We make hobby and toy electronics, and our retail customers want a camera drone that a teenager can carry in a jacket pocket.
Please design a foldable pocket quadcopter with a fixed nose camera, flown from a phone or from our small tilt remote.

1. Volume is 200,000 a year. Factory cost is at most US$11 for the aircraft with its battery, without remote and charger.
2. Folded, it fits in 160 × 75 × 38 mm. Ready to fly, it weighs no more than 100 g.
3. It hovers for 0.13 h (7.8 minutes) on a charge, from 3.7 V at about 15 W, and still climbs with half the charge gone.
4. Control reaches 50 m in the open. The camera sends 720p video to the phone over Wi-Fi.
5. It opens and folds by hand, without tools. It stays open in flight and shut in a pocket.
6. Our remote, 25 × 17 × 7 mm, stows inside the aircraft. The battery comes out without tools for charging.
7. One finger switches it on from above. All four corners light up.
8. It flies indoors and in still, dry air outdoors, at 5 to 35 °C. It survives a fall of 1 m on to a wooden floor. If a propeller is blocked, the motors stop by themselves.

We have a toolroom, stamping, injection presses, ultrasonic welding, pad printing, electronics placement and hand assembly lines. Our presses fill small walls down to 0.6 mm and free edges down to 0.5 mm. Suppliers nearby make springs, castings, rubber parts, cells, small motors, turned and headed metal parts, sheet metal and packaging.

**Design reasoning**

## What the pocket and the battery allow

The 38 mm height and the 7.8 minutes pull against each other: long flight wants large, slow propellers, and these must lie inside a flat body.

I budget 77 g. Mouldings at full wall may bring that to an estimated 86 g, so I check lift and current at 86 g, or 21.5 g a rotor. Energy is 15 W × 0.13 h = 1.95 Wh, which a 3.7 V, 0.55 Ah cell just holds (2.04 Wh).

## Turning a 64 mm propeller from a thin arm

| Choice | Option | Result |
|---|---|---|
| Drive | Brushed motor upright, 64 mm propeller direct | Hover needs 1.3 mN·m; the motor gives 1.1 at 2 A. Loses |
| | The same, 46 mm propeller | Ideal hover power rises by 64/46, or 39%. Loses |
| | Flat brushless motor | Six transistors a motor where a brushed one needs one. Loses on the US$11 |
| | **Brushed motor lying in the arm, crown gear** | 0.61 mN·m at the motor in hover, before gear loss. Taken |
| Folding | Front and rear arms in line | Two arms of 51 mm need 102 mm; the pivots are 95.6 mm apart. Loses |
| | Arms at two levels | One more 9.3 mm arm takes 33 mm to 42. Loses |
| | **Arms side by side in the flanks** | 65 mm wide. Taken |
| Holding the arm | Steel spring and ball | Eight more pieces to buy and fit. Loses on cost |
| | **Leaf moulded in the shell** | No extra piece. Taken |

Height also counts against an upright motor. Wall, 20 mm can and hub stack to about 26 mm; the lying motor's pod, from lower bush to hub top, takes 16.6 mm. The body would grow by some 10 mm, past 38.

The motor is a bought 7 × 20 mm coreless type. An 8-tooth pinion drives a 17-tooth crown gear, 2.125 : 1:

- **Speed:** 17,800 rpm at the rotor is 37,800 at the motor.
- **Torque:** the rotor's peak of 2.1 mN·m is 0.99 at the motor before gear loss, against 1.1 at 2 A. The gears may lose a tenth, which is to be measured; more would cost thrust.
- **Tooth load:** 2.1 mN·m / 3.6 mm = 0.6 N, on 0.95 mm of face.
- **Module:** 0.4. At 0.3 the wall round the 1 mm motor shaft is under 0.4 mm, which our presses do not fill.

The rotor shaft runs in two bronze bushes about 8 mm apart. Its collar takes the lift to the upper bush, and end play is 0.13 mm. I estimate 32 g of thrust a rotor on 3.7 V and 26 g on a half-spent cell, both to be tested on a stand.

## Four arms in two flanks

The arm is 42.5 mm from pivot to rotor and opens 23° off square. That keeps the blade tips about 3 mm off the body's corners.

The front arms fold through 121° and the rear ones through 108°, so the front pods lie inside the rear ones. From the middle outward there is half of an 18 mm cell, its bay wall out to 10.9 mm, 0.8 mm of air, then the two pods. That settles the cell's width and the body's waist.

Each arm turns on a hollow post of the lower shell. Lift puts 0.314 N × 42.5 mm = 13 mN·m on the hinge, or about 2 N on each of two eyes 6.4 mm apart. A column of the upper shell enters the post's top, so the post is held at both ends.

The leaf clicks over ridges on the arm's root and presses the arm to its stop. It bends 0.5 mm at the ridges' lower edge, 8.5 mm above the floor: strain is 1.5 × 1.2 × 0.5 / 8.5² = 1.2%. At each stop it stays bent by 0.3 mm, so fatigue and creep of the ABS have to be worked out before release. In flight the arm must resist the rotor's 2.1 mN·m. I expect the detent to hold 20 to 30, to be tested.

## Stacking cell, board and remote

The cell (60 × 18 × 8 mm) lies on a vented door in the belly. The flight board, 18.4 mm wide, lies above it, with the switch under a tongue of the roof. The remote's compartment is ahead of the cell. The cell sits 24.5 mm behind the middle, against the camera and its board in the nose.

The bay is 9.1 mm deep. A cell can swell by a tenth, or 0.8 mm, and catch fire if squeezed; a bay of 8.3 mm would be 0.5 mm too shallow for it. At 9.1 mm, 0.3 mm stays free for the tolerances of cell and mouldings. The depth comes out of the gap under the flight board, so the body stays 33 mm high.

A new cell would rattle in the 1.1 mm over it. Two strips of soft open-cell foam, 14 × 5 × 1 mm, are stuck to the bay's roof and leave it 0.1 mm. They lie over the cell's ends, as it swells most in the middle, and a swelling of 0.8 mm presses them to 0.3 mm.

## Pieces, materials and processes

| Pieces | Material | Process | What it asks of the shape |
|---|---|---|---|
| Shells, doors, bezel, arm halves, root covers | ABS | Injection moulding | Walls mostly 0.9 to 1.3 mm, draft mostly 0.6°, 3° where steel shuts on steel |
| Four corner lenses | PC | Injection moulding | Seats open to the top |
| Propellers A and B | PP | Injection moulding | 0.5 mm trailing edge |
| Pinion | PA6 | Injection moulding | Blind bore |
| Crown gear | Acetal | Injection moulding | Teeth face the mould's opening |
| Rotor shaft | Stainless steel 430 | Cold heading, knurling, tapping | Collar and hexagon formed from wire; at 800,000 a year this saves turning |
| Flight board | FR4 | Etching, placement, soldering | Four layers, all parts on top |

One set of arm mouldings serves all four corners. One size of tapping screw, 1.4 × 4 mm, does all 22 screwed joints in plastic. Motors, bushes, cell, camera with its Wi-Fi board, connectors, switch, lamps, feet, foam strips and screws are bought.

## Wires through a folding joint

Each motor's two leads pass round the outer side of the post. Folding a front arm winds on 3.0 mm × 2.11 rad = 6.3 mm more, which an arch under the roof gives. Motors, lamps and camera board plug in from above, so nothing is soldered in the shell. The control antenna is a quarter-wave wire of 31 mm under the roof.

The controller reads each motor's current and holds it to 2 A. A blocked motor would draw 3.7 V / 0.64 Ω = 5.8 A; if one stays at the limit for 0.1 s at under half duty, all four stop.

## Building and servicing it

1. Build the arms: bushes, shaft with crown gear, motor with pinion, upper housing, root cover, two screws.
2. Glue lenses and lamps into the roof. Drop the arms on their posts, then fit camera and boards and plug in.
3. Close the roof with eight screws from below, and stick the feet over the hinge screws and the two foam strips into the cell's bay.
4. Fit each propeller with one M1 screw, so that it can be changed from outside.
5. Mate the battery plug outside the bay, tuck it in ahead of the cell and snap in the doors.

## Check against the brief

| Target | Verdict |
|---|---|
| US$11 at 200,000 a year | Not costed; suppliers' quotes and our own moulding and assembly have to be added up before release. Served by brushed motors, moulded gears and leaves, common arm parts and one tapping screw |
| 160 × 75 × 38 mm folded | Met: 145 × 65 × 33 mm, with propellers parked lengthwise |
| 100 g | To be weighed; estimates are 77 to 86 g |
| 7.8 minutes | Missed at 86 g: 0.55 Ah / 4.5 A = 7.3 minutes at most |
| 3.7 V, about 15 W | Voltage met; power missed at 86 g, 3.7 V × 4.5 A = 16.7 W |
| Climb on half a charge | To be tested: 4 × 26 = 104 g of thrust against 86 g |
| 50 m control | To be tested |
| 720p over Wi-Fi | Met by the bought camera and module |
| Folds by hand, stays put | No tool needed; holding and wear of the leaf to be tested |
| Remote stows | Met: 27 × 18.5 × 9.1 mm clear |
| Battery out without tools | No tool needed: a fingernail pushes the latch's barbs back 0.7 mm. Its force and fatigue are still to be worked out |
| One-finger switch, lit corners | Lamps met, four. The button's 0.45 mm of travel strains the roof's tongue by 1.5 × 0.9 × 0.45 / 6.9² = 1.3%; its life is to be tested |
| Dry air, 5 to 35 °C | To be tested; the arms' cooling slots are open, so it must stay dry |
| 1 m fall | To be tested |
| Stops when blocked | To be tested |

One thing must change before release, as the model below still has the heavier walls:

- The lost half minute must come from weight: thinner shell and arm walls, at some cost in the 1 m fall. Shells and arms weigh about 41 g, and 6 g of that must go. Which walls can give it, with the seats of motors and lenses still sound, has to be worked out and tried in falls. Hover power follows weight to the power 1.5, so 15 W needs 86 g × (15 / 16.7)^(2/3) = 80 g, and 0.55 Ah / 4.05 A then gives 8.1 minutes at most, to be tested in hover. The 7.8 minutes take 96% of that charge; if the cell yields less, more weight must go.

These weak spots stay open:
- The user must park the propellers and fold the front arms first. The buyer has yet to be asked about this.
- The gears run at 1.6 mm × 3,960 rad/s = 6.3 m/s on grease alone, so their wear needs a life test before release.

design.py (build123d, millimetres) builds the pieces and their assembly, and ends with product, the parts list, where each made piece names the folder of its shop programs. Its other words: bodies: what moves as one, the first standing still; joins: how the copies of a body hold; joints: a tree, each at 0 in the pose drawn; stops: copies that meet at the end of a range; couples: gears, screws, belts and cables; followers: pushed along until they touch; cables: drawn only; order: each copy with the way it comes from, and how far; show: about six seconds of the product at work; limbs: a latch, tab or flap that bends as part of its piece; yearly: how many are made in a year; spec: the ratings, loads, sizes and flows of such a product; drives: what moves each axis; balances: it walks, flies, swims or balances. Part 1 of 2:

FILE: design.py
"""Foldable pocket camera quadcopter. The nose points to -y, +x is the aircraft's left, the feet stand on z = 0."""
import functools
import math

from build123d import *


# ---------------------------------------------------------------- body
BELLY, LEDGE, SEAM = 1.0, 3.7, 9.0  # underside, rim under the arms, joint of the shells
TOP_WALL, SKIRT_WALL, WALL, THIN = 1.3, 1.2, 1.1, 1.0
SKIRT_LEAN, BELLY_LEAN, DRAFT, SHUT_OFF = 4, 8, 0.6, 3
BEVEL = 0.5
# Left half of the outline at the seam, from nose to tail.
PLAN = [(0, -73.2), (8, -72.5), (15, -70.1), (21.5, -65.5), (26.7, -59.6), (29.6, -52.8), (30.6, -44), (30.5, -25), (30.4, 0),
        (30.5, 25), (30.7, 43), (30.1, 51), (27.2, 56.8), (21.2, 61.5), (14, 66.6), (7, 70.2), (0, 71.3)]
# Roof: y, height of the crown, its fall at the shoulder and at the edge.
SHOULDER_X, EDGE_X = 17, 29
ROOF = [(-76, 17.2, 0.8, 1.8), (-57, 25.9, 0.6, 1.6), (-38, 30.3, 1.0, 4.0), (-19, 32.5, 1.6, 6.7), (0, 33.3, 1.9, 7.5),
        (19, 32.3, 1.6, 6.5), (38, 29.4, 1.2, 4.0), (57, 24.8, 1.2, 1.5), (76, 18.9, 1.2, 2.5)]
# Side arch (y, z) that the folded arms and propellers lie under, and the notches for the arms' roots.
NOTCH_Y, NOTCH_Z = 55.8, 14.6
ARCH = [(-43.8, NOTCH_Z), (-43.2, 20), (-40.2, 23), (-33, 24), (-15, 24), (10, 23.8), (28, 23.3), (36, 22), (41, 19.2), (44.2, NOTCH_Z)]
CHEEK = [(13.4, -71.9), (20, -67.8), (25.2, -62.3), (27.6, -57)]  # intake that stands proud of each front corner
CHEEK_TOP = [(-72.5, 9.6), (-71, 11.9), (-68, 13.3), (-63, 14.3), (-56, 15.2)]  # its upper edge (y, z) sweeps up to the rear

# Panel lines of the left half. Those that start on the middle line run across to the right.
GROOVE_W, GROOVE_D = 0.5, 0.35
FENDER, DOOR_FRONT, SCREEN_TIP, PILLAR, DOOR_REAR, DECK_TIP = (23.1, -29.5), (23.3, -19.3), (18.5, -5.5), (17.5, 6.2), (19.4, 26.8), (23.4, 39.6)
PANEL_LINES = [
    [(0, -63.5), (4.6, -63.1), (7.5, -61), (9.5, -55.5), (12.4, -45.5), (14.4, -39), (17.8, -34), FENDER],  # bonnet
    [FENDER, DOOR_FRONT], [DOOR_FRONT, (20.5, -12.3), SCREEN_TIP], [DOOR_FRONT, (31, -19.8)],  # front of the door
    [PILLAR, (18.2, 17), DOOR_REAR], [DOOR_REAR, (24, 28.9), (31, 29.5)],  # roof rail, rear of the door
    [(0, 53.5), (5.5, 53), (9, 51), (10.7, 46.5), (11.8, 40), (15, 33), DOOR_REAR],  # rear window
    [DOOR_REAR, (21.3, 33.2), DECK_TIP], [(0, 67.3), (8.5, 63.8), (15.2, 54.7), (21, 45.3), DECK_TIP]]  # rear deck
SCREEN_FRONT = [(0, -29.7), (6.8, -27.8), (12.4, -22.4), (16.4, -14.3), SCREEN_TIP]
SCREEN_REAR = [(0, -4.7), (9.3, -4), (13.6, -1), PILLAR]
SCALLOP = [(31, -30), (26.6, -19), (25.4, -11), (25.3, -2), (25.7, 10), (26.6, 22), (31, 28)]
BROW = [(25, -55.4), (28.6, -45.5), (32, -45.5), (32, -59.5), (27, -59.5)]
SCOOP_Y, SCOOP_W, SCOOP_R, SCOOP_D = (11.2, 35), (14, 12.2), 2.5, (0.9, 0.1)  # each at its front and rear
BUTTON_Y, BUTTON_D, BUTTON_GAP, BUTTON_NECK, NECK_END = -39.2, 8.2, 0.55, 2.7, -46.1
BUTTON_T, BUTTON_RELIEF = 0.9, 1.5  # the roof is thinner under the button and so far round it
PLUNGER_D, SWITCH_GAP = 2.2, 0.2
SWITCH_W, SWITCH_BASE, SWITCH_H, STEM_D, SWITCH_TRAVEL = 5.1, 1.1, 1.5, 2, 0.25  # tactile switch TS-1187A

# Corner lenses: the window in plan (its inner edge first), and the height of its sill under both ends of that edge.
LENSES = {"front": ([(14.7, -69.3), (25.6, -54.4), (30.4, -62.5), (17, -74)], (17.2, 20.4)),
          "rear": ([(24.4, 51), (15.6, 59), (15.4, 70), (29.5, 62.5)], (19.4, 19.2))}
LENS_PLAY, LENS_CORNERS = 0.05, {"front": (1.5, 4), "rear": (0.5, 0.5)}
LENS_SUNK = {"front": (0.3, 0.3), "rear": (1.4, 0.3)}  # under the skin, at both ends: the rear fender ends in a fin
LAMP = (2.0, 0.8, 1.25)  # wired chip LED, size 0805
LAMP_NOTCH = 0.4

# Underside and inside of the lower shell
LEDGE_EDGE, WAIST_R = [(11.3, 29.8), (34, 43.8)], 8
RAMP_Y, RAMP_ANGLE = 61.5, 31  # the chin and the tail rise from here
KEEL_X, KEEL_Y, KEEL_TOP, TOWER_X, TOWER_Y = 10.9, (-60.5, 60.5), 12.3, 9.45, 44
BAY_X, BAY_TOP, REBATE_X, DOOR_T, DOOR_PLAY = 9.25, 11.2, 9.9, 1.1, 0.15  # over the cell, 0.8 is left for swelling and 0.3 for tolerances
BATTERY_BAY, REMOTE_BAY = (-21, 59.5), (-26, -59.5)  # y of the tongue's end and of the latch's end; the remote is in the pilot's hand
TONGUE_W, TONGUE_L, LATCH_W, LATCH_TOP, LATCH_GAP, NAIL_GAP = 6, 1.3, 12, 9, 1.3, 0.9
BARB, BARB_X, LIP = 0.7, (4.4, 6.4), (5.6, 0.7)  # a barb on each side of the latch, and a lip between them
FINGER_RECESS = (6.4, 2.8, 2)
VENT, VENT_PITCH, VENT_ROWS = (1.6, 7), (4, 11), 5
BATTERY, BATTERY_Y, BATTERY_RIB = (18, 60, 8), 24.5, 2.3
BATTERY_PAD, BATTERY_PAD_Y = (14, 5, 1), 26  # soft foam over both ends of the cell, so far from its middle
FOOT_D, FOOT_H = 5, 1.5
GATE_LAND = (4, 1.4)  # flat on the tail's rim, where the gate is cut off flush

# One kind of tapping screw holds shells, arms and boards.
SCREW_D, SCREW_L, SCREW_HEAD, SCREW_HEAD_H = 1.4, 4, 2.7, 1.16
PILOT, CLEAR, HEAD_BORE, BOSS_D, CAP = 1.1, 1.6, 2.85, 3.2, 1.0
END_BOSSES = [(side * 10, y) for y in (-66, 63) for side in (1, -1)]
END_BOSS_D, END_BOSS_Z, SPIGOT, SPIGOT_PLAY = 5.4, 15.5, 0.7, 0.3

# Camera, on the seam
BEZEL_D, BEZEL_Y, BEZEL_L, BEZEL_CONE, CAMERA_PLAY = 9.4, -73.9, 4.9, 0.6, 0.2
BEZEL_LUG = (2.4, 1.2, 2.4)  # trapped behind the nose's wall
BARREL_D, BARREL_L, GLASS_D, SENSOR, SENSOR_T, SENSOR_Y = 5.5, 6, 3.6, 6.5, 2.5, -67.5
CRADLE_Y = (-71.2, -62.7)
VIDEO_BOARD, VIDEO_AT, VIDEO_HOLES = (22, 16, 1), (0, -54.5, 15.7), [(8, -3.5), (-8, 4.5)]

# Flight board, plugs and leads
BOARD_W, BOARD_Y, BOARD_T, BOARD_Z, BOARD_R = 18.4, (-45.4, 46), 1.0, 17, 1
SUPPLY_Y, SUPPLY_PITCH, SUPPLY_HOLE = -10.5, 2.5, 1.1  # holes for the flying battery lead
BOARD_SCREWS = [(-6.6, -41.4), (6.6, SUPPLY_Y), (-6.6, SUPPLY_Y), (6.6, 39)]
ANTENNA_PAD, ANTENNA_HOLE, QUARTER_WAVE = (7.8, 18.4), 0.6, 31
# The battery's plug and socket lie in the bay ahead of the cell, under a window for their leads.
SOCKET, PLUG, PLUG_IN, PLUG_GRIP, PLUG_Y = (6.6, 4, 5.5), (5.2, 2.6, 7.5), 3.5, 0.04, -14.5
LEAD_WINDOW = (17.6, 4.6)
# Keyed wire-to-board series: pitch, hole, length beyond the end pins, depth, height, height when mated, offset of the body from the pins.
JST_PH, PICOBLADE = (2, 0.75, 1.95, 4.5, 6, 8, -0.55), (1.25, 0.5, 1.5, 3.2, 4.2, 5.7, 0.45)
HEADERS = {"Motor": (JST_PH, 2), "Lamp": (PICOBLADE, 8), "Video": (PICOBLADE, 3)}  # series and poles
MOTOR_HEADER, LAMP_HEADER, VIDEO_HEADER = (4.1, 33), (0, 42.8), (6.5, -41.2)
HEADER_WALL, HEADER_FLOOR, HEADER_PIN = 0.5, 1.5, 2.3
LEAD_TANGENT, LAMP_LOOP_Y = 20, 12  # degrees past the leaf at which a motor's leads leave the post; end of the lamps' slack
MOTOR_WIRE, LAMP_WIRE, VIDEO_WIRE, BATTERY_WIRE = 0.65, 0.5, 0.5, 1.2  # over the insulation

# ---------------------------------------------------------------- folding hinges
PIVOT_X, PIVOT_Y, OPEN = 23.1, 47.8, 23  # the open arm stands so many degrees off square
FOLD = {"front": 121, "rear": 108}  # the front arms fold first and lie deeper
STOWED = {"front": 96, "rear": 86}  # where the left propellers point when they lie side by side under the shell
POST_D, LOWER_EYE, UPPER_EYE, COLLAR_D, SEAT_D, END_PLAY = 5.2, 5.5, 5.36, 8.6, 7.2, 0.1  # the post has draft
POST_FILLET, POST_SOCKET, POST_SOCKET_PLAY = 0.4, 1.2, 0.2  # the roof's column enters the post and props it
STOP_X, STOP_T, STOP_L, STOP_TOP = 10, 1.4, 9.5, 7  # rib from the keel that the folded arm meets
OPEN_STOP = (4.8, 9)  # pad behind the wall's end that the open arm meets, along the arm
# Detent: two ridges with flanks of 45 degrees on the root cover's cam click into the forked top of a leaf
CAM_R, RIDGE_TIP, RIDGE_W, PRELOAD, RIDGE_SHORT = 4.45, 5.8, 0.6, 0.3, 1.5  # at each stop the ridge is some degrees short of the fork's middle
LEAF_AT, LEAF_W, LEAF_T, LEAF_LEAD = 5.3, 4.6, 1.0, 0.6
LEAF_ROOT_R = (0.6, 2)  # the leaf's faces and its edges run into the floor with these radii

# ---------------------------------------------------------------- arm: x from the pivot to the rotor, z = 0 on the motor's axis
ARM_L, ARM_Z, SPLIT = 42.5, 8.6, 0.8
ARM_R, ARM_WALL = 4.65, 1.1
FACET_W, FACET_SLOPE, BOTTOM_CHAMFER = (2.2, 1.4), 1.3, 1.0  # the upper facets narrow from the pivot to the pod
WALL_START, COVER_END, ROOT_SCREW_X, LAP_START, LAP_X, LAP_R = 1.5, 9.8, 7.3, 3.9, 8.2, 2.5
ROOT_SPIGOT_D, ROOT_SPIGOT_H, ROOT_SPIGOT_PLAY, ROOT_PAD_D, GUSSET_END = 2.95, 0.9, 0.08, 4.9, 14
EYE_GAP = (-1.5, 2.0)  # the leads pass the post between the two collars
SLOT, SLOT_PITCH, SLOT_COUNT, SLOT_X = (1.1, 4.6), 2.35, 7, 27.2
POD_D, POD_WELL = 11, 8.7
POD_BOTTOM, POD_RIM, POD_DECK, POD_RIBS = -5.0, 4.9, 3.8, 6
BEARING_BOSS_D, BEARING_TOP = 5.1, 5.6
LUG_X, LUG_HOLE, LUG_T, LUG_DEPTH = ARM_L + 6.95, 1.5, 1.1, 2.9
LUG_D = 3.6
DOWEL_X, DOWEL_Y, DOWEL_BOSS, DOWEL_D, DOWEL_H, DOWEL_PLAY = 37.85, 4.1, 3.1, 1.0, 1.2, 0.1
DOWEL_BOSS_Z = (-4.25, 3.35)

# ---------------------------------------------------------------- drive
MOTOR_D, MOTOR_L, MOTOR_FACE, MOTOR_SHAFT, MOTOR_SHAFT_L = 7, 20, 36.2, 1.0, 3.5
MOTOR_RIBS, MOTOR_SQUEEZE, MOTOR_PLAY = (17.6, 35.4), 0.08, 0.3
AIRWAY, AIRWAY_W, AIRWAY_Z = 0.2, 1.5, 1.6  # flutes in the side walls let the downwash pass the can, from slots to slots
MODULE = 0.4
PINION_TEETH, CROWN_TEETH, PRESSURE_ANGLE, SHIFT, BACKLASH = 8, 17, 20, 0.15, 0.08
PINION_TIP, PINION_ROOT, PINION_L, PINION_X, PINION_BORE = 4.1, 2.3, 3.6, 36.7, 0.97
CROWN_D, CROWN_FACE, CROWN_ROOT, CROWN_TIP, CROWN_WEB, CROWN_HUB, CROWN_BORE = 8.3, (3.1, 4.05), -2.2, -1.3, 0.9, 3.7, 2.02
THRUST_D, ROTOR_PLAY = 3.4, (0.1, 0.03)  # boss under the crown gear; end play under it, and over the shaft's collar
BUSH_BORE, BUSH_D, BUSH_L, FLANGE_D, FLANGE_T, BUSH_LEAD = 2, 3, 1.5, 3.8, 0.25, 0.2
BUSH_SEAT, BUSH_FLATS = 3.08, 2.93  # six crush flats in a wider bore grip the bush
SHAFT_D, SHAFT_Z, KNURL_D, KNURL_Z, SHAFT_COLLAR = 1.96, (-5.4, 9.4), 2.1, -2, (3, 0.6)
HEX, HEX_Z, HUB_PLAY, TIGHT = 1.65, 7, 0.04, 0.05  # the hexagon drives the propeller, and passes through the bush
PROP_SCREW_D, PROP_SCREW_L, PROP_SCREW_PITCH, PROP_SCREW_HEAD, PROP_TAP, PROP_DRILL = 1, 2.5, 0.25, (2, 0.7), 2.1, 2.8

# ---------------------------------------------------------------- propeller: z as in the arm
PROP_R, HUB_D, HUB_Z, HUB_WEB, HUB_BORE = 32, 4.0, (6.1, 11.2), 0.8, 2.3
BLADE_Z, BLADE_RISE, BLADE_CAMBER, BLADE_BLEND = 9.5, 0.3, 0.03, 2.5
# At the root and at the tip. With the camber, the chord stands at 24 degrees at the root and at 14 at the tip.
BLADE_X, BLADE_SLOPE, BLADE_T, LEADING_Y, TRAILING_Y = (6.8, PROP_R), (0.34, 0.25), (0.9, 0.8), (2.85, 2.6), (-6.5, -2.7)
# Aerofoil: share of the chord from the leading edge, and of the greatest thickness. The trailing edge keeps a land of 0.5
AEROFOIL = [(0, 0.4), (0.05, 0.76), (0.15, 0.95), (0.3, 1), (0.5, 1), (0.7, 0.95), (0.85, 0.86), (0.95, 0.73), (1, 0.63)]
# One blade in plan, from the root along the trailing edge to the tip and back: x, y and the corner's radius.
BLADE = [(2.6, -2.9, 1.5), (BLADE_X[0], TRAILING_Y[0], 4), (PROP_R, TRAILING_Y[1], 0.7), (PROP_R, LEADING_Y[1], 0.9)]

# Corner: its sides in x and y, its end, the rotor's hand (1 is anticlockwise from above) and where its blade points.
CORNERS = {"front left": (1, -1, "front", 1, 31), "front right": (-1, -1, "front", -1, -30),
           "rear left": (1, 1, "rear", -1, -41), "rear right": (-1, 1, "rear", 1, 40)}

FLOOR = BELLY + WALL
SILL = WALL + DOOR_PLAY  # of a door's tongue and barb, over its outer face
POST_TOP = ARM_Z + ARM_R + 2 * END_PLAY
ARM_IN = ARM_R - ARM_WALL
ROOT_BOSS_TOP = ARM_IN - 0.6
ROOT_SEAT = ROOT_BOSS_TOP + CAP
POD_FLOOR, POD_CEILING = POD_BOTTOM + ARM_WALL, POD_DECK - ARM_WALL
COLLAR_TOP = POD_CEILING - FLANGE_T - ROTOR_PLAY[1]
CROWN_Z = (POD_FLOOR + FLANGE_T + ROTOR_PLAY[0], COLLAR_TOP - SHAFT_COLLAR[1])
RIDGE_AT = 180 - FOLD["front"] / 2 - RIDGE_SHORT  # degrees to each side of the arm
RATIO = CROWN_TEETH / PINION_TEETH
PIVOTS = [(sx * PIVOT_X, sy * PIVOT_Y) for sx, sy, *_ in CORNERS.values()]
FAR = 100  # reach of a cutting tool


def tan(degrees):
    return math.tan(math.radians(degrees))


def polar(radius, degrees):
    return Vector(radius, 0).rotate(Axis.Z, degrees)


def between(ends, share):
    return ends[0] + (ends[1] - ends[0]) * share


def across(half):
    """A line that starts on the middle, with its mirror image before it."""
    return [(-x, y) for x, y in half[:0:-1]] + half


def heading(corner):
    """Where the open arm points, and the sense in which it folds."""
    sx, sy = CORNERS[corner][:2]
    return (sy * OPEN if sx > 0 else 180 - sy * OPEN), -sx * sy


def hinge_place(corner, turned=0, z=0):
    """The pivot, with x along the arm when that is folded by so many degrees."""
    sx, sy = CORNERS[corner][:2]
    angle, sense = heading(corner)
    return Location((sx * PIVOT_X, sy * PIVOT_Y, z), (0, 0, angle + sense * turned))


def pillar(at, d, z0, z1, draft=DRAFT):
    """A round boss or core pin, d across at z1, that widens toward its root at z0."""
    way = 1 if z1 > z0 else -1
    return Solid.make_cone(d / 2 + abs(z1 - z0) * tan(draft), d / 2, abs(z1 - z0), Plane((*at, z0), z_dir=(0, 0, way)))


def tipped(boss, way, lead=0.25):
    """The boss with a lead-in at its upper (1) or lower (-1) end."""
    return boss.chamfer(lead, None, [boss.edges().sort_by(Axis.Z)[-(way > 0)]])


def rib(x, y, z0, z1, draft=DRAFT):
    """A block over the spans x and y at z1, that widens toward its root at z0."""
    def section(z, more):
        (x0, x1), (y0, y1) = sorted(x), sorted(y)
        return Wire.make_polygon([(x0 - more, y0 - more, z), (x1 + more, y0 - more, z), (x1 + more, y1 + more, z), (x0 - more, y1 + more, z)])
    return Solid.make_loft([section(z0, abs(z1 - z0) * tan(draft)), section(z1, 0)], ruled=True)


def both(half_width):
    return -half_width, half_width


def rod_y(d, y0, y1):
    """A cylinder on the camera's axis."""
    return Solid.make_cylinder(d / 2, y1 - y0, Plane((0, y0, SEAM), x_dir=(0, 0, 1), z_dir=(0, 1, 0)))


# ================================================================ the body's skin
def outline_points(inset, z):
    """Points on the left half of the outline, so far in from the seam; they lie closer at the round ends."""
    seam = Edge.make_spline([Vector(*p) for p in PLAN], tangents=[Vector(1, 0), Vector(-1, 0)], scale=False)
    spots = [k / 20 - 0.09 * math.sin(2 * math.pi * k / 20) for k in range(21)]
    return [seam @ t + (seam % t).rotate(Axis.Z, 90) * inset + Vector(0, 0, z) for t in spots]


def ring(half):
    ways = [Vector(half[1].X, 0), Vector(-half[-2].X, 0)]
    left = Edge.make_spline(half, ways, parameters=list(range(len(half))), scale=False)
    return Wire([left, left.mirror(Plane.YZ)])


def outline(inset, z):
    return ring(outline_points(inset, z))


@functools.cache
def under_roof(depth):
    """All that lies more than depth under the roof's skin."""
    sections = []
    for k, (y, crown, shoulder, edge) in enumerate(ROOF):
        before, after = ROOF[max(k - 1, 0)], ROOF[min(k + 1, len(ROOF) - 1)]
        rise = (after[1] - before[1]) / (after[0] - before[0])
        quartic = (edge / EDGE_X ** 2 - shoulder / SHOULDER_X ** 2) / (EDGE_X ** 2 - SHOULDER_X ** 2)
        square = shoulder / SHOULDER_X ** 2 - quartic * SHOULDER_X ** 2
        arc = [Vector(x, y, crown - square * x ** 2 - quartic * x ** 4 - depth * math.hypot(1, rise, 2 * square * x + 4 * quartic * x ** 3))
               for x in range(-33, 34, 6)]
        foot = [arc[-1], Vector(arc[-1].X, y, -5), Vector(arc[0].X, y, -5), arc[0]]
        sections.append(Wire([Edge.make_spline(arc, parameters=list(range(len(arc)))), *(Edge.make_line(a, b) for a, b in zip(foot, foot[1:]))]))
    return Solid.make_loft(sections)


@functools.cache
def canopy(wall=0.0, top=0.0):
    """The upper shell's outer body or, with wall and top, the room in it."""
    low, high = SEAM - 2 * bool(wall), 38
    sections = [outline(wall + (z - SEAM) * tan(SKIRT_LEAN), z) for z in (low, high)]
    if not wall:
        # The skirt breaks into a bevel just under the roof.
        seam, inner = outline_points(0, SEAM), outline_points(1, SEAM)
        rises = [max(at.Z for at, _ in under_roof(0).find_intersection_points(Axis(p, (0, 0, 1)))) - BEVEL - SEAM for p in inner]
        sections[1:] = [ring([p + (q - p) * (rise * tan(SKIRT_LEAN) + more) + Vector(0, 0, rise + more) for p, q, rise in zip(seam, inner, rises)])
                        for more in (0, 2.5)] + [outline(5, high)]
    with BuildPart() as body:
        add(Solid.make_loft(sections, ruled=True))
        add(under_roof(top), mode=Mode.INTERSECT)
    return body.part


def cheek(side, z, inset):
    """The intake on one front corner, from the seam to z, where it lies further in by inset."""
    def section(height, back):
        line = [Vector(side * (x + back * (0.6 if k == 0 else -0.6)), y + back * (1.2 if k == 0 else 0.8), height) for k, (x, y) in enumerate(CHEEK)]
        return Wire([Edge.make_spline(line), *Wire.make_polygon([line[-1], Vector(side * 20, line[-1].Y, height), Vector(line[0].X, -63, height), line[0]], close=False).edges()])
    return Solid.make_loft([section(SEAM, 0), section(z, inset)], ruled=True)


def upper_cheeks():
    (front, _), (rear, top) = CHEEK_TOP[0], CHEEK_TOP[-1]
    with BuildPart() as cheeks:
        with BuildSketch(Plane.YZ):
            with BuildLine():
                Spline(*CHEEK_TOP)
                Polyline(CHEEK_TOP[-1], (rear, 0), (front, 0), CHEEK_TOP[0])
            make_face()
        extrude(amount=FAR, both=True)
    return [cheek(side, top + 1, 0.8) & cheeks.part for side in (1, -1)]


@functools.cache
def side_arch():
    """The opening in both flanks of the upper shell."""
    top = NOTCH_Y - (NOTCH_Z - SEAM) * tan(SHUT_OFF)
    low = NOTCH_Y + SEAM * tan(SHUT_OFF)
    with BuildPart() as tool:
        with BuildSketch(Plane.YZ):
            with BuildLine():
                Spline(*ARCH)
                Polyline(ARCH[-1], (top, NOTCH_Z), (low, 0), (-low, 0), (-top, NOTCH_Z), ARCH[0])
            make_face()
        extrude(amount=FAR, both=True)
    return tool.part


def stroke(points):
    """A panel line in plan."""
    line = Edge.make_spline([Vector(*p) for p in points])
    count = max(round(line.length / 2), 2)
    sides = [[line @ (k / count) + (line % (k / count)).rotate(Axis.Z, turn) * (GROOVE_W / 2) for k in range(count + 1)] for turn in (-90, 90)]
    right, left = sides[0], sides[1][::-1]
    return Face(Wire([Edge.make_spline(right), Edge.make_line(right[-1], left[0]), Edge.make_spline(left), Edge.make_line(left[-1], right[0])]))


@functools.cache
def styling():
    """Panel lines, windscreen, door scallops and brows: all are sunk by the same depth."""
    with BuildPart() as tool:
        with BuildSketch(Plane.XY.offset(NOTCH_Z)):
            with BuildLine():
                front, rear = Spline(*across(SCREEN_FRONT)), Spline(*across(SCREEN_REAR))
                Line(front @ 0, rear @ 0)
                Line(front @ 1, rear @ 1)
            make_face()
            for side in (1, -1):
                with BuildLine():
                    edge = Spline(*[(side * x, y) for x, y in SCALLOP])
                    Line(edge @ 0, edge @ 1)
                make_face()
                Polygon(*[(side * x, y) for x, y in BROW][::-side], align=None)
                with Locations(*[(side * x, y) for x, y in (FENDER, DOOR_FRONT, SCREEN_TIP, PILLAR, DOOR_REAR, DECK_TIP)]):
                    Circle(GROOVE_W / 2 + 0.05)
            for line in PANEL_LINES:
                for points in [across(line)] if line[0][0] == 0 else [line, [(-x, y) for x, y in line]]:
                    add(stroke(points))
        extrude(amount=25, dir=(0, 0, 1))
        add(under_roof(GROOVE_D), mode=Mode.SUBTRACT)
    return tool.part


def scoop(grown=0.0):
    """The air scoop in the roof, deep at its front; grown gives the wall behind it."""
    (y0, y1), (w0, w1), (d0, d1) = SCOOP_Y, SCOOP_W, SCOOP_D
    tilt = Axis((0, y0, ROOF[5][1]), (1, 0, 0))
    with BuildPart() as tool:
        with BuildSketch(Plane.XY.offset(25)) as plan:
            Polygon((w0 / 2 + grown, y0 - grown), (w1 / 2 + grown, y1 + grown), (-w1 / 2 - grown, y1 + grown), (-w0 / 2 - grown, y0 - grown), align=None)
            fillet(plan.vertices(), SCOOP_R + grown)
        extrude(amount=12)
        add(under_roof(d0 + (TOP_WALL + 0.1) * bool(grown)).rotate(tilt, math.degrees(math.atan2(d0 - d1, y1 - y0))), mode=Mode.SUBTRACT)
    return tool.part


def keyhole(grown=0.0, longer=0.0):
    """The power button's disc and neck in plan."""
    with BuildPart() as tool:
        with BuildSketch(Plane.XY.offset(25)):
            with Locations((0, BUTTON_Y)):
                Circle(BUTTON_D / 2 + grown)
                Rectangle(BUTTON_NECK + 2 * grown, BUTTON_Y - NECK_END + longer, align=(Align.CENTER, Align.MAX))
        extrude(amount=10)
    return tool.part


def lens_frame(end):
    """A plane on the sill of the left lens, under the middle of its inner edge: x along that edge, y inward."""
    (a, b, *_), (za, zb) = LENSES[end]
    a, b = Vector(*a, za), Vector(*b, zb)
    along = (b - a).normalized()
    return Plane((a + b) / 2, x_dir=along, z_dir=along.cross(Vector(-along.Y, along.X)))


def lens_sill(end, reach=15):
    """All that lies over the sill of the left lens, which has round corners."""
    frame, length = lens_frame(end), math.dist(*LENSES[end][0][:2])
    start, stop = (-length / 2 + 0.3, length / 2 - 1) if end == "front" else (-length, length)
    with BuildPart() as tool:
        with BuildSketch(Plane(frame.origin, x_dir=frame.x_dir, z_dir=-frame.y_dir)) as side:
            Polygon((start, 0), (stop, 0), (stop + reach / 3, reach), (start - reach / 3, reach), align=None)
            for x, radius in zip((start, stop), LENS_CORNERS[end]):
                fillet(side.vertices().sort_by_distance((x, 0, 0))[0], radius)
        extrude(amount=reach, both=True)
    return tool.part


def lens_window(end, play=0.0, lean=0.0):
    """The window of the left lens, open to the top; its inner edge leans back from the sill."""
    frame = lens_frame(end)
    with BuildPart() as prism:
        with BuildSketch(Plane.XY.offset(NOTCH_Z)):
            Polygon(*LENSES[end][0][::-1], align=None)
            if play:
                offset(amount=-play, kind=Kind.INTERSECTION)
        extrude(amount=13)
    return prism.part.rotate(Axis(frame.origin, frame.x_dir), -lean) & lens_sill(end)


def lens_windows():
    left = [lens_window(end, lean=SHUT_OFF) for end in LENSES]
    return left + [w.mirror(Plane.YZ) for w in left]


# ================================================================ upper shell, lenses, bezel
@functools.cache
def make_upper_shell():
    with BuildPart() as shell:
        add([canopy(), *upper_cheeks()])
        add(canopy(SKIRT_WALL, TOP_WALL), mode=Mode.SUBTRACT)
        add(side_arch(), mode=Mode.SUBTRACT)
        add(upper_fittings())
        add(styling(), mode=Mode.SUBTRACT)
        add([scoop(), *lens_windows(), rod_y(BEZEL_D + CAMERA_PLAY, -80, -68)], mode=Mode.SUBTRACT)
        # The power button is a tongue of the roof: a slit frees its disc and neck, and a plunger reaches the switch.
        add(keyhole(BUTTON_RELIEF, BUTTON_RELIEF) & under_roof(BUTTON_T), mode=Mode.SUBTRACT)
        add(keyhole(BUTTON_GAP) - keyhole(longer=1), mode=Mode.SUBTRACT)
        add(pillar((0, BUTTON_Y), PLUNGER_D, 34, BOARD_Z + BOARD_T + SWITCH_H + SWITCH_GAP) & under_roof(BUTTON_T / 2))
    return shell.part


@functools.cache
def upper_fittings():
    """Columns, bosses and bulkheads under the roof"""
    with BuildPart() as inside:
        for x, y in PIVOTS:
            sx, sy = math.copysign(1, x), math.copysign(1, y)
            add(tipped(pillar((x, y), BOSS_D, 30, POST_TOP - POST_SOCKET), -1))
            # A cross of ribs keeps the arm's eye down, a web ties it to the skirt, and a bulkhead closes the side recess.
            add([rib(both(a / 2), both(b / 2), 30, POST_TOP).moved(Location((x, y))) for a, b in ((SEAT_D, THIN), (THIN, SEAT_D))])
            add(rib((x, sx * (EDGE_X + 2)), (y - THIN / 2, y + THIN / 2), 30, NOTCH_Z + 0.5, 0.5))
            add(rib((x, sx * (KEEL_X + 0.6)), (y - sy * 2.1, y - sy * (2.1 + THIN)), 30, NOTCH_Z + 2))
            add(pillar((x, y), PILOT, POST_TOP - POST_SOCKET, POST_TOP + 9, 0.1), mode=Mode.SUBTRACT)
        for at in END_BOSSES:
            add(pillar(at, BOSS_D, 30, END_BOSS_Z))
            add(pillar(at, PILOT, END_BOSS_Z, END_BOSS_Z + 5, 0.1), mode=Mode.SUBTRACT)
        add(scoop(WALL))
        add(canopy(SKIRT_WALL / 2, TOP_WALL - 0.3), mode=Mode.INTERSECT)
    return inside.part


@functools.cache
def make_lens(end, side):
    """Its inner face is y = 0."""
    home, (first, last) = lens_place(end, 1).inverse(), LENS_SUNK[end]
    tilt = math.degrees(math.atan2(last - first, math.dist(*LENSES[end][0][:2])))
    with BuildPart() as lens:
        add(canopy().moved(Location((0, 0, -(first + last) / 2), (0, tilt, 0)) * home))
        add(lens_window(end, LENS_PLAY).moved(home), mode=Mode.INTERSECT)
        # Notch for the lamp
        add(lamp_notch(), mode=Mode.SUBTRACT)
        if side < 0:
            mirror(about=Plane.YZ, mode=Mode.REPLACE)
    return lens.part


def lamp_notch(grown=0.0):
    return rib(both(LAMP[0] / 2 + 0.1 + grown), (-LAMP_NOTCH - grown, 1), -2, LAMP[2], 0)


def lens_place(end, side):
    """On the sill under the middle of the lens's inner face, with y inward."""
    frame = lens_frame(end)
    at, angle = frame.origin - frame.y_dir * LENS_PLAY, math.degrees(math.atan2(frame.x_dir.Y, frame.x_dir.X))
    return Location((side * at.X, at.Y, at.Z), (0, 0, side * angle))


def lamp_place(end, side):
    return lens_place(end, side) * Location((0, LAMP[1] / 2 - LAMP_NOTCH, 0))


def make_front_left_lens():
    return make_lens("front", 1)


def make_front_right_lens():
    return make_lens("front", -1)


def make_rear_left_lens():
    return make_lens("rear", 1)


def make_rear_right_lens():
    return make_lens("rear", -1)


def make_bezel():
    """Ring round the camera's barrel; z points forward from its back."""
    r, bore, rim = BEZEL_D / 2, (BARREL_D - TIGHT) / 2, BEZEL_L - BEZEL_CONE
    with BuildPart() as bezel:
        with BuildSketch(Plane.XZ):
            Polygon((bore + 0.3, 0), (r, 0), (r - rim * tan(DRAFT), rim), (r - 0.6, rim + 0.1), (bore + 0.6, BEZEL_L), (bore, BEZEL_L - 0.2), (bore, 0.3), align=None)
        revolve(axis=Axis.Z)
        add(rib(both(BEZEL_LUG[0] / 2), (r - 0.5, r + BEZEL_LUG[1]), 0, BEZEL_LUG[2]))
    return bezel.part


# ================================================================ lower shell and doors
@functools.cache
def tub(wall=0.0):
    """The lower shell's waisted outer body or, with wall, the room in it."""
    high = SEAM + 2 * bool(wall)
    with BuildPart() as body:
        add(Solid.make_loft([outline(wall + (SEAM - z) * tan(BELLY_LEAN), z) for z in (0, high)], ruled=True))
        if not wall:
            add([cheek(side, 0, 1.3) for side in (1, -1)])
        add(over_belly(wall), mode=Mode.INTERSECT)
        add(waist(wall), mode=Mode.SUBTRACT)
    return body.part


def over_belly(wall):
    """All that lies more than wall over the underside, which is flat and rises to the chin and the tail."""
    knee, rise = RAMP_Y - wall * tan(RAMP_ANGLE / 2), 30
    with BuildPart() as above:
        with BuildSketch(Plane.YZ):
            Polygon((-knee, BELLY + wall), (knee, BELLY + wall), *[(way * (knee + rise / tan(RAMP_ANGLE)), BELLY + wall + rise) for way in (1, -1)], align=None)
        extrude(amount=FAR, both=True)
    return above.part


def waist(wall):
    """What is cut from both sides of the lower shell, for the folded arms to hang free."""
    def section(z):
        more = wall + (LEDGE - z) * tan(2)
        (x0, y0), (x1, y1) = LEDGE_EDGE
        slant = math.atan2(y1 - y0, x1 - x0)
        lift = more / math.cos(slant)
        corner = y0 + lift - more * math.tan(slant)
        with BuildSketch(Plane.XY.offset(z)) as plan:
            Polygon((x0 - more, corner), (x0 - more, -corner), (x1, -y1 - lift), (x1, y1 + lift), align=None)
            fillet(plan.vertices().group_by(Axis.X)[0], WAIST_R + more)
        return plan.sketch.face().outer_wire()
    left = Solid.make_loft([section(0), section(SEAM + 3)], ruled=True)
    return [left, left.mirror(Plane.YZ)]


@functools.cache
def arm_sweep():
    """The room over the ledge that the arms swing in. Its ends are the stops of the open arms."""
    def section(z):
        touch = ARM_Z - ARM_R + BOTTOM_CHAMFER
        side = ARM_R - (ARM_Z + SPLIT - touch) * tan(DRAFT) + (z - touch) * tan(SHUT_OFF)
        near, far = (Vector(PIVOT_X, PIVOT_Y, z) + polar(along, OPEN) + polar(side, OPEN + 90) for along in (-20, FAR))
        return Wire.make_polygon([near, far, Vector(far.X, -far.Y, z), Vector(near.X, -near.Y, z)])
    left = Solid.make_loft([section(LEDGE), section(SEAM + 1)], ruled=True)
    return [left, left.mirror(Plane.YZ)]


def bay(ends):
    """A pocket from below, with the rebate of its door."""
    return [rib(both(BAY_X), ends, 0, BAY_TOP), rib(both(REBATE_X), ends, 0, BELLY + DOOR_T, SHUT_OFF)]


def bay_windows(ends):
    """Slots down both end walls of a bay: the door's tongue lies on the sill of one, its barbs on those of the other two."""
    tongue, latch = ends
    way = math.copysign(1, latch - tongue)
    slots = [(both(TONGUE_W / 2 + 0.2), tongue, way)] + [((side * (BARB_X[0] - 0.2), side * (BARB_X[1] + 0.2)), latch, -way) for side in (1, -1)]
    return [rib(x, (y + inward * 0.3, y - inward * (TONGUE_L + 0.3)), KEEL_TOP + 0.2, FLOOR, SHUT_OFF) for x, y, inward in slots]


def finger_recess(ends, wall=0.0):
    """Lets a fingertip's nail under the latch's lip; with wall, the block round it."""
    (width, length, depth), latch = FINGER_RECESS, ends[1]
    way = math.copysign(1, latch - ends[0])
    return rib(both(width / 2 + wall), (latch + way * (0.3 if wall else -1), latch + way * (length + wall)), 0, BELLY + depth + wall)


def lead_window():
    return rib(both(LEAD_WINDOW[0] / 2), (PLUG_Y - LEAD_WINDOW[1] / 2, PLUG_Y + LEAD_WINDOW[1] / 2), KEEL_TOP + 1, BAY_TOP - 0.5)


def screw_wells():
    """Places of the shell screws, and the height of the face that each head bears on."""
    return [(at, POST_TOP - POST_SOCKET - CAP) for at in PIVOTS] + [(at, END_BOSS_Z - CAP) for at in END_BOSSES]


def video_screws():
    return [(VIDEO_AT[0] + x, VIDEO_AT[1] + y) for x, y in VIDEO_HOLES]


def leaf_place(corner):
    """At the pivot, with x toward the detent's leaf."""
    return hinge_place(corner, FOLD[CORNERS[corner][2]] / 2 - 180)


def ridge_flank(side, degrees, back=0.0):
    """Foot and tip of one flank of a ridge that points so many degrees off x."""
    return [Vector(RIDGE_TIP - back - down, side * (RIDGE_W / 2 + down)).rotate(Axis.Z, degrees) for down in (2.1, 0)]


def detent_leaf(end):
    """A leaf that stands on the floor. One side of its fork presses the open arm to its stop, the other the folded arm.
    It is drawn as moulded, PRELOAD into the ridge; the fork flares at the top, so that the ridge bends it back as the arm goes on."""
    def notch(z, back):
        foot, tip = ridge_flank(1, 180 - RIDGE_AT - FOLD[end] / 2, back)
        side = [(foot.X, foot.Y), (tip.X, tip.Y), (LEAF_AT + 2 * LEAF_T, tip.Y)]
        return Wire.make_polygon([(x, -y, z) for x, y in side] + [(x, y, z) for x, y in side[::-1]])
    top = ARM_Z + ARM_R
    spread = (top - FLOOR) * tan(DRAFT)
    with BuildPart() as leaf:
        for plane, (a, b), radius, mode in zip((Plane.XZ, Plane.YZ), ((LEAF_AT, LEAF_AT + LEAF_T), both(LEAF_W / 2)), LEAF_ROOT_R, (Mode.ADD, Mode.INTERSECT)):
            with BuildSketch(plane) as profile:
                left, right = a - spread - radius - 0.2, b + spread + radius + 0.2
                Polygon((left, FLOOR), (left, FLOOR - 0.3), (right, FLOOR - 0.3), (right, FLOOR), (b + spread, FLOOR), (b, top), (a, top), (a - spread, FLOOR), align=None)
                fillet(profile.vertices().group_by(Axis.Y)[1].sort_by(Axis.X)[1:3], radius)
            extrude(amount=FAR, both=True, mode=mode)
        add(Solid.make_loft([notch(ARM_Z + EYE_GAP[1] - 0.3, PRELOAD), notch(top - LEAF_LEAD, PRELOAD), notch(top + 0.1, -0.05)], ruled=True), mode=Mode.SUBTRACT)
    return leaf.part


def open_stop(corner):
    sense = heading(corner)[1]
    pad = rib(OPEN_STOP, (-sense * (ARM_R - 1), -sense * (ARM_R + STOP_T)), FLOOR - 0.3, STOP_TOP)
    return (pad.moved(hinge_place(corner)) & tub(WALL / 2)).cut(*arm_sweep())


@functools.cache
def make_lower_shell():
    cradle_d = BEZEL_D + CAMERA_PLAY
    with BuildPart() as shell:
        add(tub())
        add(tub(WALL), mode=Mode.SUBTRACT)
        add(arm_sweep(), mode=Mode.SUBTRACT)
        add([lower_fittings(), rib(both(GATE_LAND[0] / 2), (PLAN[-1][1] - 0.8, PLAN[-1][1] + 0.02), SEAM, SEAM - GATE_LAND[1])])
        # Cradle of the camera in the chin
        add(cradle(cradle_d + 2 * WALL))
        add(rod_y(cradle_d, -80, CRADLE_Y[1] - TOP_WALL), mode=Mode.SUBTRACT)
        add(camera_pocket())
        # Battery bay and remote compartment, with a well between them
        for ends in (BATTERY_BAY, REMOTE_BAY):
            add(finger_recess(ends, THIN) & over_belly(WALL / 2))
            add([*bay(ends), *bay_windows(ends), finger_recess(ends)], mode=Mode.SUBTRACT)
        add(lead_window(), mode=Mode.SUBTRACT)
        add(rib(both(BAY_X - 0.2), (REMOTE_BAY[0] + 1.2, BATTERY_BAY[0] - 1.2), KEEL_TOP + 1, FLOOR), mode=Mode.SUBTRACT)
        # Ribs at both ends of the cell
        for way in (1, -1):
            y = BATTERY_Y + way * (BATTERY[1] / 2 + 0.2)
            add([rib((side * (BAY_X - BATTERY_RIB), side * (BAY_X + 0.3)), (y, y + way * THIN), BAY_TOP + 0.3, BELLY + DOOR_T + 0.3) for side in (1, -1)])
        for at, seat in screw_wells():
            add([pillar(at, HEAD_BORE, 0, seat, 0.55), pillar(at, CLEAR, 0, seat + 2 * CAP, 0.1)], mode=Mode.SUBTRACT)
        # Recesses for the feet
        add([pillar(at, FOOT_D + 0.2, 0, FOOT_H, SHUT_OFF) for at in PIVOTS], mode=Mode.SUBTRACT)
    return shell.part


def cradle(d):
    with BuildPart() as half_round:
        add([rod_y(d, CRADLE_Y[0] - 2, CRADLE_Y[1]), rib(both(d / 2 + 0.1), (CRADLE_Y[0] - 2, CRADLE_Y[1]), 0, SEAM) & over_belly(WALL / 2)])
        with BuildSketch(Plane.YZ):
            front, rear = CRADLE_Y
            Polygon((front - 1, SEAM), (front + 0.6, 0), (rear - 0.05, 0), (rear - 0.2, SEAM), align=None)
        extrude(amount=d, both=True, mode=Mode.INTERSECT)
    return half_round.part


def camera_pocket():
    """Holds the square base of the camera head."""
    def around_base(more, z0, z1):
        return rib(both(SENSOR / 2 + more), (SENSOR_Y - more, SENSOR_Y + SENSOR_T + more), z0, z1)
    play = CAMERA_PLAY / 2
    with BuildPart() as pocket:
        add(around_base(play + 1.05, 3, SEAM + 2))
        add(rod_y(BEZEL_D + CAP, -80, -60) + rib(both(6), (-80, -60), SEAM - 2, SEAM + 3), mode=Mode.INTERSECT)
        add(around_base(play, SEAM + 3, SEAM - SENSOR / 2), mode=Mode.SUBTRACT)
        add(rib(both(BARREL_D / 2 + play), (-80, SENSOR_Y + 1), SEAM + 3, SEAM - BARREL_D / 2 - play), mode=Mode.SUBTRACT)
    return pocket.part


@functools.cache
def lower_fittings():
    """Keel, posts, stops, leaves and bosses on the floor"""
    root = FLOOR - 0.3
    keel_x = KEEL_X - (KEEL_TOP - root) * tan(DRAFT)
    with BuildPart() as inside:
        # The keel holds both bays; its side walls rise to the roof and wall in the flight board.
        add(rib(both(keel_x - (36 - KEEL_TOP) * tan(DRAFT)), KEEL_Y, root, 36))
        add(under_roof(TOP_WALL + 0.3), mode=Mode.INTERSECT)
        add(rib(both(TOWER_X), both(FAR), 37, KEEL_TOP), mode=Mode.SUBTRACT)
        add([rib(both(20), (way * TOWER_Y, way * FAR), 37, KEEL_TOP, SHUT_OFF) for way in (1, -1)], mode=Mode.SUBTRACT)
        for corner, (sx, sy, end, *_) in CORNERS.items():
            at = (sx * PIVOT_X, sy * PIVOT_Y)
            add(hinge_post(at))
            add([detent_leaf(end).moved(leaf_place(corner)), open_stop(corner)])
            sense, touch = heading(corner)[1], ARM_R - (ARM_Z + SPLIT - STOP_TOP) * tan(DRAFT)
            stop = rib((STOP_X - STOP_T, STOP_X), (sense * touch, sense * (touch + STOP_L)), root, STOP_TOP)
            add(stop.moved(hinge_place(corner, FOLD[end])))
        for at in END_BOSSES:
            add(pillar(at, END_BOSS_D, 0, END_BOSS_Z + SPIGOT) & over_belly(WALL / 2))
            add(pillar(at, BOSS_D + SPIGOT_PLAY, END_BOSS_Z + 1, END_BOSS_Z, SHUT_OFF), mode=Mode.SUBTRACT)
        # A post under the switch takes the finger's push off the board.
        add(pillar((0, BUTTON_Y), PLUNGER_D, KEEL_TOP - 0.3, BOARD_Z))
        for at, top in [(at, BOARD_Z) for at in BOARD_SCREWS] + [(at, VIDEO_AT[2]) for at in video_screws()]:
            add(pillar(at, BOSS_D, KEEL_TOP - 0.3, top))
            add(pillar(at, PILOT, top, max(top - 5, KEEL_TOP - 0.2), 0.1), mode=Mode.SUBTRACT)
    return inside.part


def hinge_post(at):
    """The post on its seat, with a socket for the roof's column."""
    seat = ARM_Z - ARM_R - END_PLAY
    with BuildPart() as post:
        add([pillar(at, SEAT_D, FLOOR - 0.3, seat), tipped(pillar(at, POST_D, seat, POST_TOP), 1)])
        fillet(post.edges().filter_by(GeomType.CIRCLE).filter_by_position(Axis.Z, seat - 0.1, seat + 0.1).sort_by(SortBy.RADIUS)[0], POST_FILLET)
        add(pillar(at, BOSS_D + POST_SOCKET_PLAY, POST_TOP + 1, POST_TOP - POST_SOCKET), mode=Mode.SUBTRACT)
    return post.part


def door_length(ends):
    return abs(ends[1] - ends[0]) - 2 * DOOR_PLAY


def door(ends, vents):
    """A flush door with a tongue at y = 0 and a hairpin latch at its other end; z = 0 is its outer face."""
    length = door_length(ends)
    with BuildPart() as lid:
        with BuildSketch():
            with Locations((0, length / 2)):
                RectangleRounded(2 * (REBATE_X - DOOR_PLAY), length, 0.5)
                if vents:
                    with GridLocations(*VENT_PITCH, 4, VENT_ROWS):
                        SlotOverall(VENT[1], VENT[0], rotation=90, mode=Mode.SUBTRACT)
            # Notch that frees the latch's outer leg
            with Locations((0, latch_middle(length) - LATCH_GAP / 2 - 0.1)):
                Rectangle(LATCH_W + 3, 10, align=(Align.CENTER, Align.MIN), mode=Mode.SUBTRACT)
        extrude(amount=DOOR_T)
        with BuildSketch(Plane.YZ):
            Polygon((1.6, DOOR_T), (1.2, SILL + THIN), (-TONGUE_L + 0.3, SILL + THIN), (-TONGUE_L, SILL + 0.5), (-TONGUE_L, SILL), (0, SILL), (0, DOOR_T), align=None)
        extrude(amount=TONGUE_W / 2, both=True)
        add(latch(length))
    return lid.part


def latch_middle(length):
    return length + DOOR_PLAY - NAIL_GAP - WALL - LATCH_GAP / 2 - 0.1


def latch(length):
    """A hairpin spring. Its barbs lead in at 30 degrees and lie flat on their sills; a fingernail pushes the free leg back and lifts it by its lip."""
    y, bend, tip = latch_middle(length), LATCH_TOP - WALL - LATCH_GAP / 2, length + DOOR_PLAY + BARB
    with BuildPart() as hairpin:
        with BuildSketch(Plane.YZ):
            for r, mode in ((LATCH_GAP / 2 + WALL, Mode.ADD), (LATCH_GAP / 2, Mode.SUBTRACT)):
                with BuildLine():
                    ThreePointArc((y + r, bend), (y, bend + r), (y - r, bend))
                    Polyline((y - r, bend), (y - r - 0.1, DOOR_T), (y - r - 0.1, 0), (y + r + 0.1, 0), (y + r + 0.1, DOOR_T), (y + r, bend))
                make_face(mode=mode)
        extrude(amount=LATCH_W, both=True)
        leg = y + LATCH_GAP / 2 + WALL / 2
        for side in (1, -1):
            with BuildSketch(Plane.YZ.offset(side * BARB_X[0])):
                Polygon((leg, SILL), (tip, SILL), (tip, SILL + 0.5), (leg, SILL + 0.5 + (tip - leg) / tan(30)), align=None)
            extrude(amount=side * LATCH_W)
        add(rib(both(LIP[0] / 2), (leg, length + DOOR_PLAY - NAIL_GAP + LIP[1]), DOOR_T, 0, 0))
        foot = LATCH_W / 2 + (LATCH_TOP - DOOR_T) * tan(SHUT_OFF)
        with BuildSketch(Plane.XZ):
            Polygon(*[(side * x, z) for side in (1, -1) for x, z in ((foot, -1), (foot, DOOR_T), (LATCH_W / 2, LATCH_TOP), (1, LATCH_TOP + 1))[::side]], align=None)
        extrude(amount=FAR, both=True, mode=Mode.INTERSECT)
    return hairpin.part


def make_battery_door():
    return door(BATTERY_BAY, vents=True)


def make_remote_door():
    return door(REMOTE_BAY, vents=False)


def door_place(ends):
    way = math.copysign(1, ends[1] - ends[0])
    return Location((0, ends[0] + way * DOOR_PLAY, BELLY), (0, 0, 90 - 90 * way))


# ================================================================ arm
def arm_half(way, x0, x1, wall=0.0):
    """The arm's upper (1) or lower (-1) half from x0 to x1 or, with wall, the room in it."""
    def section(x):
        wide = between(FACET_W, x / ARM_L) if way > 0 else BOTTOM_CHAMFER
        deep = wide * (FACET_SLOPE if way > 0 else 1)
        r, z0 = ARM_R - wall, SPLIT - way * bool(wall)
        knee = way * (r - deep + wall * 0.55)
        right = [(r - way * (z0 - SPLIT) * tan(DRAFT), z0), (r - abs(knee - SPLIT) * tan(DRAFT), knee), (r - wide + wall * 0.55, way * r)]
        return Wire.make_polygon([(x, y, z) for y, z in right] + [(x, -y, z) for y, z in right[::-1]])
    return Solid.make_loft([section(x0), section(x1)], ruled=True)


def beyond_cover(gap=0.0):
    """All of the arm's upper half that lies beyond the root cover's leaning end."""
    return rib((COVER_END + gap, FAR), both(FAR), SPLIT - 1, ARM_R, SHUT_OFF)


def from_split(at, d, z):
    """A drafted cylinder, d across at the arm's joint, that narrows toward z."""
    return pillar(at, d - 2 * abs(z - SPLIT) * tan(DRAFT), SPLIT, z)

def pod(way, end, edge):
    """The gear pod's outer body, with the screw lug."""
    lug = SPLIT + (LUG_T if way > 0 else -LUG_DEPTH)
    with BuildPart() as body:
        add(from_split((ARM_L, 0), POD_D, end))
        fillet(body.edges().sort_by(Axis.Z)[-(way > 0)], edge)
        with BuildSketch(Plane.XY.offset(SPLIT)):
            SlotCenterPoint((LUG_X - 1, 0), (LUG_X, 0), LUG_D)
        extrude(amount=lug - SPLIT, taper=DRAFT)
    return body.part


def dowel_bosses(way):
    with BuildPart() as bosses:
        add([from_split((DOWEL_X, side * DOWEL_Y), DOWEL_BOSS, DOWEL_BOSS_Z[way > 0]) for side in (1, -1)])
        chamfer(bosses.edges().filter_by(GeomType.CIRCLE).group_by(Axis.Z)[-(way > 0)], 0.4)
    return bosses.part


def motor_seat(way):
    """Ribs that clamp the can, and walls at both of its ends."""
    root, back = way * (ARM_IN + 0.3), MOTOR_FACE - MOTOR_L
    with BuildPart() as seat:
        add([rib((x - THIN / 2, x + THIN / 2), both(ARM_IN + 0.3), root, SPLIT) for x in MOTOR_RIBS])
        add(trough(way, MOTOR_D - MOTOR_SQUEEZE, back, MOTOR_FACE), mode=Mode.SUBTRACT)
        add([rib(x, both(ARM_IN + 0.3), root, SPLIT) for x in ((back - MOTOR_PLAY - THIN, back - MOTOR_PLAY), (MOTOR_FACE + 0.05, MOTOR_FACE + 0.05 + THIN))])
        add(trough(way, PINION_TIP + 0.6, back - 2, MOTOR_FACE + 2), mode=Mode.SUBTRACT)
        add(arm_half(way, 0, ARM_L, ARM_WALL / 2), mode=Mode.INTERSECT)
    return seat.part


def trough(way, d, x0, x1):
    """A round seat on the motor's axis; in the lower half its sides run on up to the joint."""
    with BuildPart() as tool:
        with BuildSketch(Plane.YZ.offset(x0)):
            Circle(d / 2)
            if way < 0:
                Polygon((d / 2, 0), (d / 2 + 0.05, 3), (-d / 2 - 0.05, 3), (-d / 2, 0), align=None)
        extrude(amount=x1 - x0)
    return tool.part


def airways(way):
    """Flutes in both side walls, between the ribs that clamp the can."""
    flute = rib(both(AIRWAY_W / 2), both(ARM_IN + AIRWAY - abs(way * AIRWAY_Z - SPLIT) * tan(DRAFT)), SPLIT - way, way * AIRWAY_Z)
    return [flute.moved(Location((SLOT_X, 0)) * place) for place in GridLocations(SLOT_PITCH, 0, SLOT_COUNT - 1, 1)]


def cooling_slots(way):
    with BuildPart() as tool:
        with BuildSketch(Plane.XY.offset(way * (ARM_IN - 0.6))):
            with Locations((SLOT_X, 0)):
                with GridLocations(SLOT_PITCH, 0, SLOT_COUNT, 1):
                    SlotOverall(SLOT[1], SLOT[0], rotation=90)
        extrude(amount=way * 2)
    return tool.part


def bore(at, d, z0, z1, lead=0.0):
    """A straight hole from z0 to z1, with a lead-in at z0."""
    way = 1 if z1 > z0 else -1
    hole = Solid.make_cylinder(d / 2, abs(z1 - z0), Plane((*at, z0), z_dir=(0, 0, way)))
    return hole + Solid.make_cone(d / 2 + lead, d / 2, lead, Plane((*at, z0), z_dir=(0, 0, way))) if lead else hole


def bush_seat(z0, z1):
    """A bore on the rotor's axis with six crush flats, and a lead-in at z0."""
    way = 1 if z1 > z0 else -1
    with BuildPart() as seat:
        with BuildSketch(Plane((ARM_L, 0, z0), x_dir=(1, 0, 0), z_dir=(0, 0, way))):
            Circle(BUSH_SEAT / 2)
            RegularPolygon(BUSH_FLATS / 2, 6, major_radius=False, mode=Mode.INTERSECT)
        extrude(amount=abs(z1 - z0))
        add(bore((ARM_L, 0), BUSH_FLATS - 0.1, z0, z1, 0.3))
    return seat.part


def root_ribs():
    """A spine from the eye to the motor's seat, and a cross rib that takes the push of the stops"""
    root, top = -ARM_IN - 0.3, EYE_GAP[0] - 0.1
    with BuildPart() as ribs:
        add(rib((COLLAR_D / 2 - 0.5, MOTOR_FACE - MOTOR_L - THIN), both(WALL / 2), root, top))
        add(rib((ROOT_SCREW_X - WALL / 2, ROOT_SCREW_X + WALL / 2), both(ARM_R), root, top))
        add(arm_half(-1, 0, ARM_L, ARM_WALL / 2), mode=Mode.INTERSECT)
        # The root screw's boss enters the cover as a spigot, and a gusset leads the upper eye's pull into the spine.
        under_cover = ROOT_BOSS_TOP - ROOT_SPIGOT_H - 0.3
        add(pillar((ROOT_SCREW_X, 0), ROOT_SPIGOT_D, root, ROOT_BOSS_TOP))
        with BuildSketch(Plane.XZ):
            Polygon((ROOT_SCREW_X, top - 1), (GUSSET_END, top - 1), (GUSSET_END, top), (ROOT_SCREW_X + BOSS_D / 2, under_cover), (ROOT_SCREW_X, under_cover), align=None)
        extrude(amount=WALL / 2, both=True)
    return ribs.part


@functools.cache
def make_lower_arm():
    hub = (ARM_L, 0)
    with BuildPart() as arm:
        add([arm_half(-1, WALL_START, ARM_L - 2), pod(-1, POD_BOTTOM, 0.7)])
        add([arm_half(-1, 0, ARM_L - 2, ARM_WALL), pillar(hub, POD_WELL, SPLIT + 1, POD_FLOOR)], mode=Mode.SUBTRACT)
        add([motor_seat(-1), dowel_bosses(-1)])
        add(root_ribs())
        # Eye
        add(pillar((0, 0), COLLAR_D, EYE_GAP[0], -ARM_R, 0.1))
        add(pillar(hub, BEARING_BOSS_D, POD_FLOOR - 0.3, POD_FLOOR - BUSH_L))
        for side in (1, -1):
            add(dowel((DOWEL_X, side * DOWEL_Y)))
        add([bore((0, 0), LOWER_EYE, -ARM_R, 0, 0.3), bush_seat(POD_FLOOR, -6), cooling_slots(-1), *airways(-1),
             bore((ROOT_SCREW_X, 0), PILOT, ROOT_BOSS_TOP, -ARM_IN + 1), bore((LUG_X, 0), PILOT, SPLIT, -4)], mode=Mode.SUBTRACT)
    return arm.part


def dowel(at):
    with BuildPart() as pin:
        with Locations((*at, SPLIT)):
            Cylinder(DOWEL_D / 2, DOWEL_H, align=(Align.CENTER, Align.CENTER, Align.MIN))
        chamfer(pin.edges().sort_by(Axis.Z)[-1], 0.2)
    return pin.part


@functools.cache
def make_upper_arm():
    hub, ceiling, well = (ARM_L, 0), POD_CEILING, POD_WELL
    with BuildPart() as arm:
        add([arm_half(1, 0, ARM_L - 2) & beyond_cover(0.1), pod(1, POD_RIM, 0.3)])
        add([arm_half(1, 0, MOTOR_FACE + 0.5, ARM_WALL), pillar(hub, well, SPLIT - 1, ceiling), trough(1, PINION_TIP + 0.6, MOTOR_FACE, ARM_L - 2)], mode=Mode.SUBTRACT)
        add([motor_seat(1), dowel_bosses(1)])
        # Sunk top with a star of ribs round the bearing boss
        add(pillar(hub, well, POD_RIM + 1, POD_DECK, 2), mode=Mode.SUBTRACT)
        add(pillar(hub, BEARING_BOSS_D, POD_DECK - 0.3, BEARING_TOP))
        for k in range(POD_RIBS):
            with BuildSketch(Plane((ARM_L, 0, 0), x_dir=polar(1, 360 * k / POD_RIBS + 30), z_dir=polar(1, 360 * k / POD_RIBS - 60))):
                Polygon((2, POD_DECK - 0.3), (well / 2 + 0.2, POD_DECK - 0.3), (well / 2 + 0.2, POD_DECK + 0.5), (2, BEARING_TOP - 0.3), align=None)
            extrude(amount=THIN / 2, both=True)
        add([bush_seat(ceiling, 7), cooling_slots(1), *airways(1), bore((LUG_X, 0), LUG_HOLE, 0, 3),
             *(bore((DOWEL_X, side * DOWEL_Y), DOWEL_D + DOWEL_PLAY, SPLIT, SPLIT + DOWEL_H + 0.2, 0.15) for side in (1, -1))], mode=Mode.SUBTRACT)
    return arm.part


@functools.cache
def make_root_cover():
    """Upper eye with the detent's cam; its round lap holds the upper housing down."""
    screw, lap_top, mouth = (ROOT_SCREW_X, 0), ARM_R + THIN, ROOT_BOSS_TOP - ROOT_SPIGOT_H
    with BuildPart() as cover:
        add(arm_half(1, WALL_START, ARM_L))
        add(arm_half(1, 0, ARM_L, ARM_WALL), mode=Mode.SUBTRACT)
        # Socket for the lower housing's spigot
        add(pillar(screw, ROOT_PAD_D, ARM_IN + 0.3, mouth))
        add(beyond_cover(), mode=Mode.SUBTRACT)
        with BuildSketch(Plane.XY.offset(EYE_GAP[1])):
            Circle(CAM_R)
            # A ridge for each end of the fold
            for angle in both(RIDGE_AT):
                Polygon(*ridge_flank(-1, angle), *ridge_flank(1, angle)[::-1], align=None)
        extrude(amount=ARM_R - EYE_GAP[1])
        with BuildSketch(Plane.XY.offset(ARM_R)):
            with Locations((LAP_X, 0)):
                Circle(LAP_R)
                Rectangle(LAP_X - LAP_START, 2 * LAP_R, align=(Align.MAX, Align.CENTER))
        extrude(amount=THIN)
        add(bore(screw, ROOT_SPIGOT_D + ROOT_SPIGOT_PLAY, mouth, ROOT_BOSS_TOP, 0.15), mode=Mode.SUBTRACT)
        add([bore((0, 0), UPPER_EYE, EYE_GAP[1], 6, 0.3), bore(screw, CLEAR, 0, 6), bore(screw, HEAD_BORE, lap_top, ROOT_SEAT)], mode=Mode.SUBTRACT)
    return cover.part
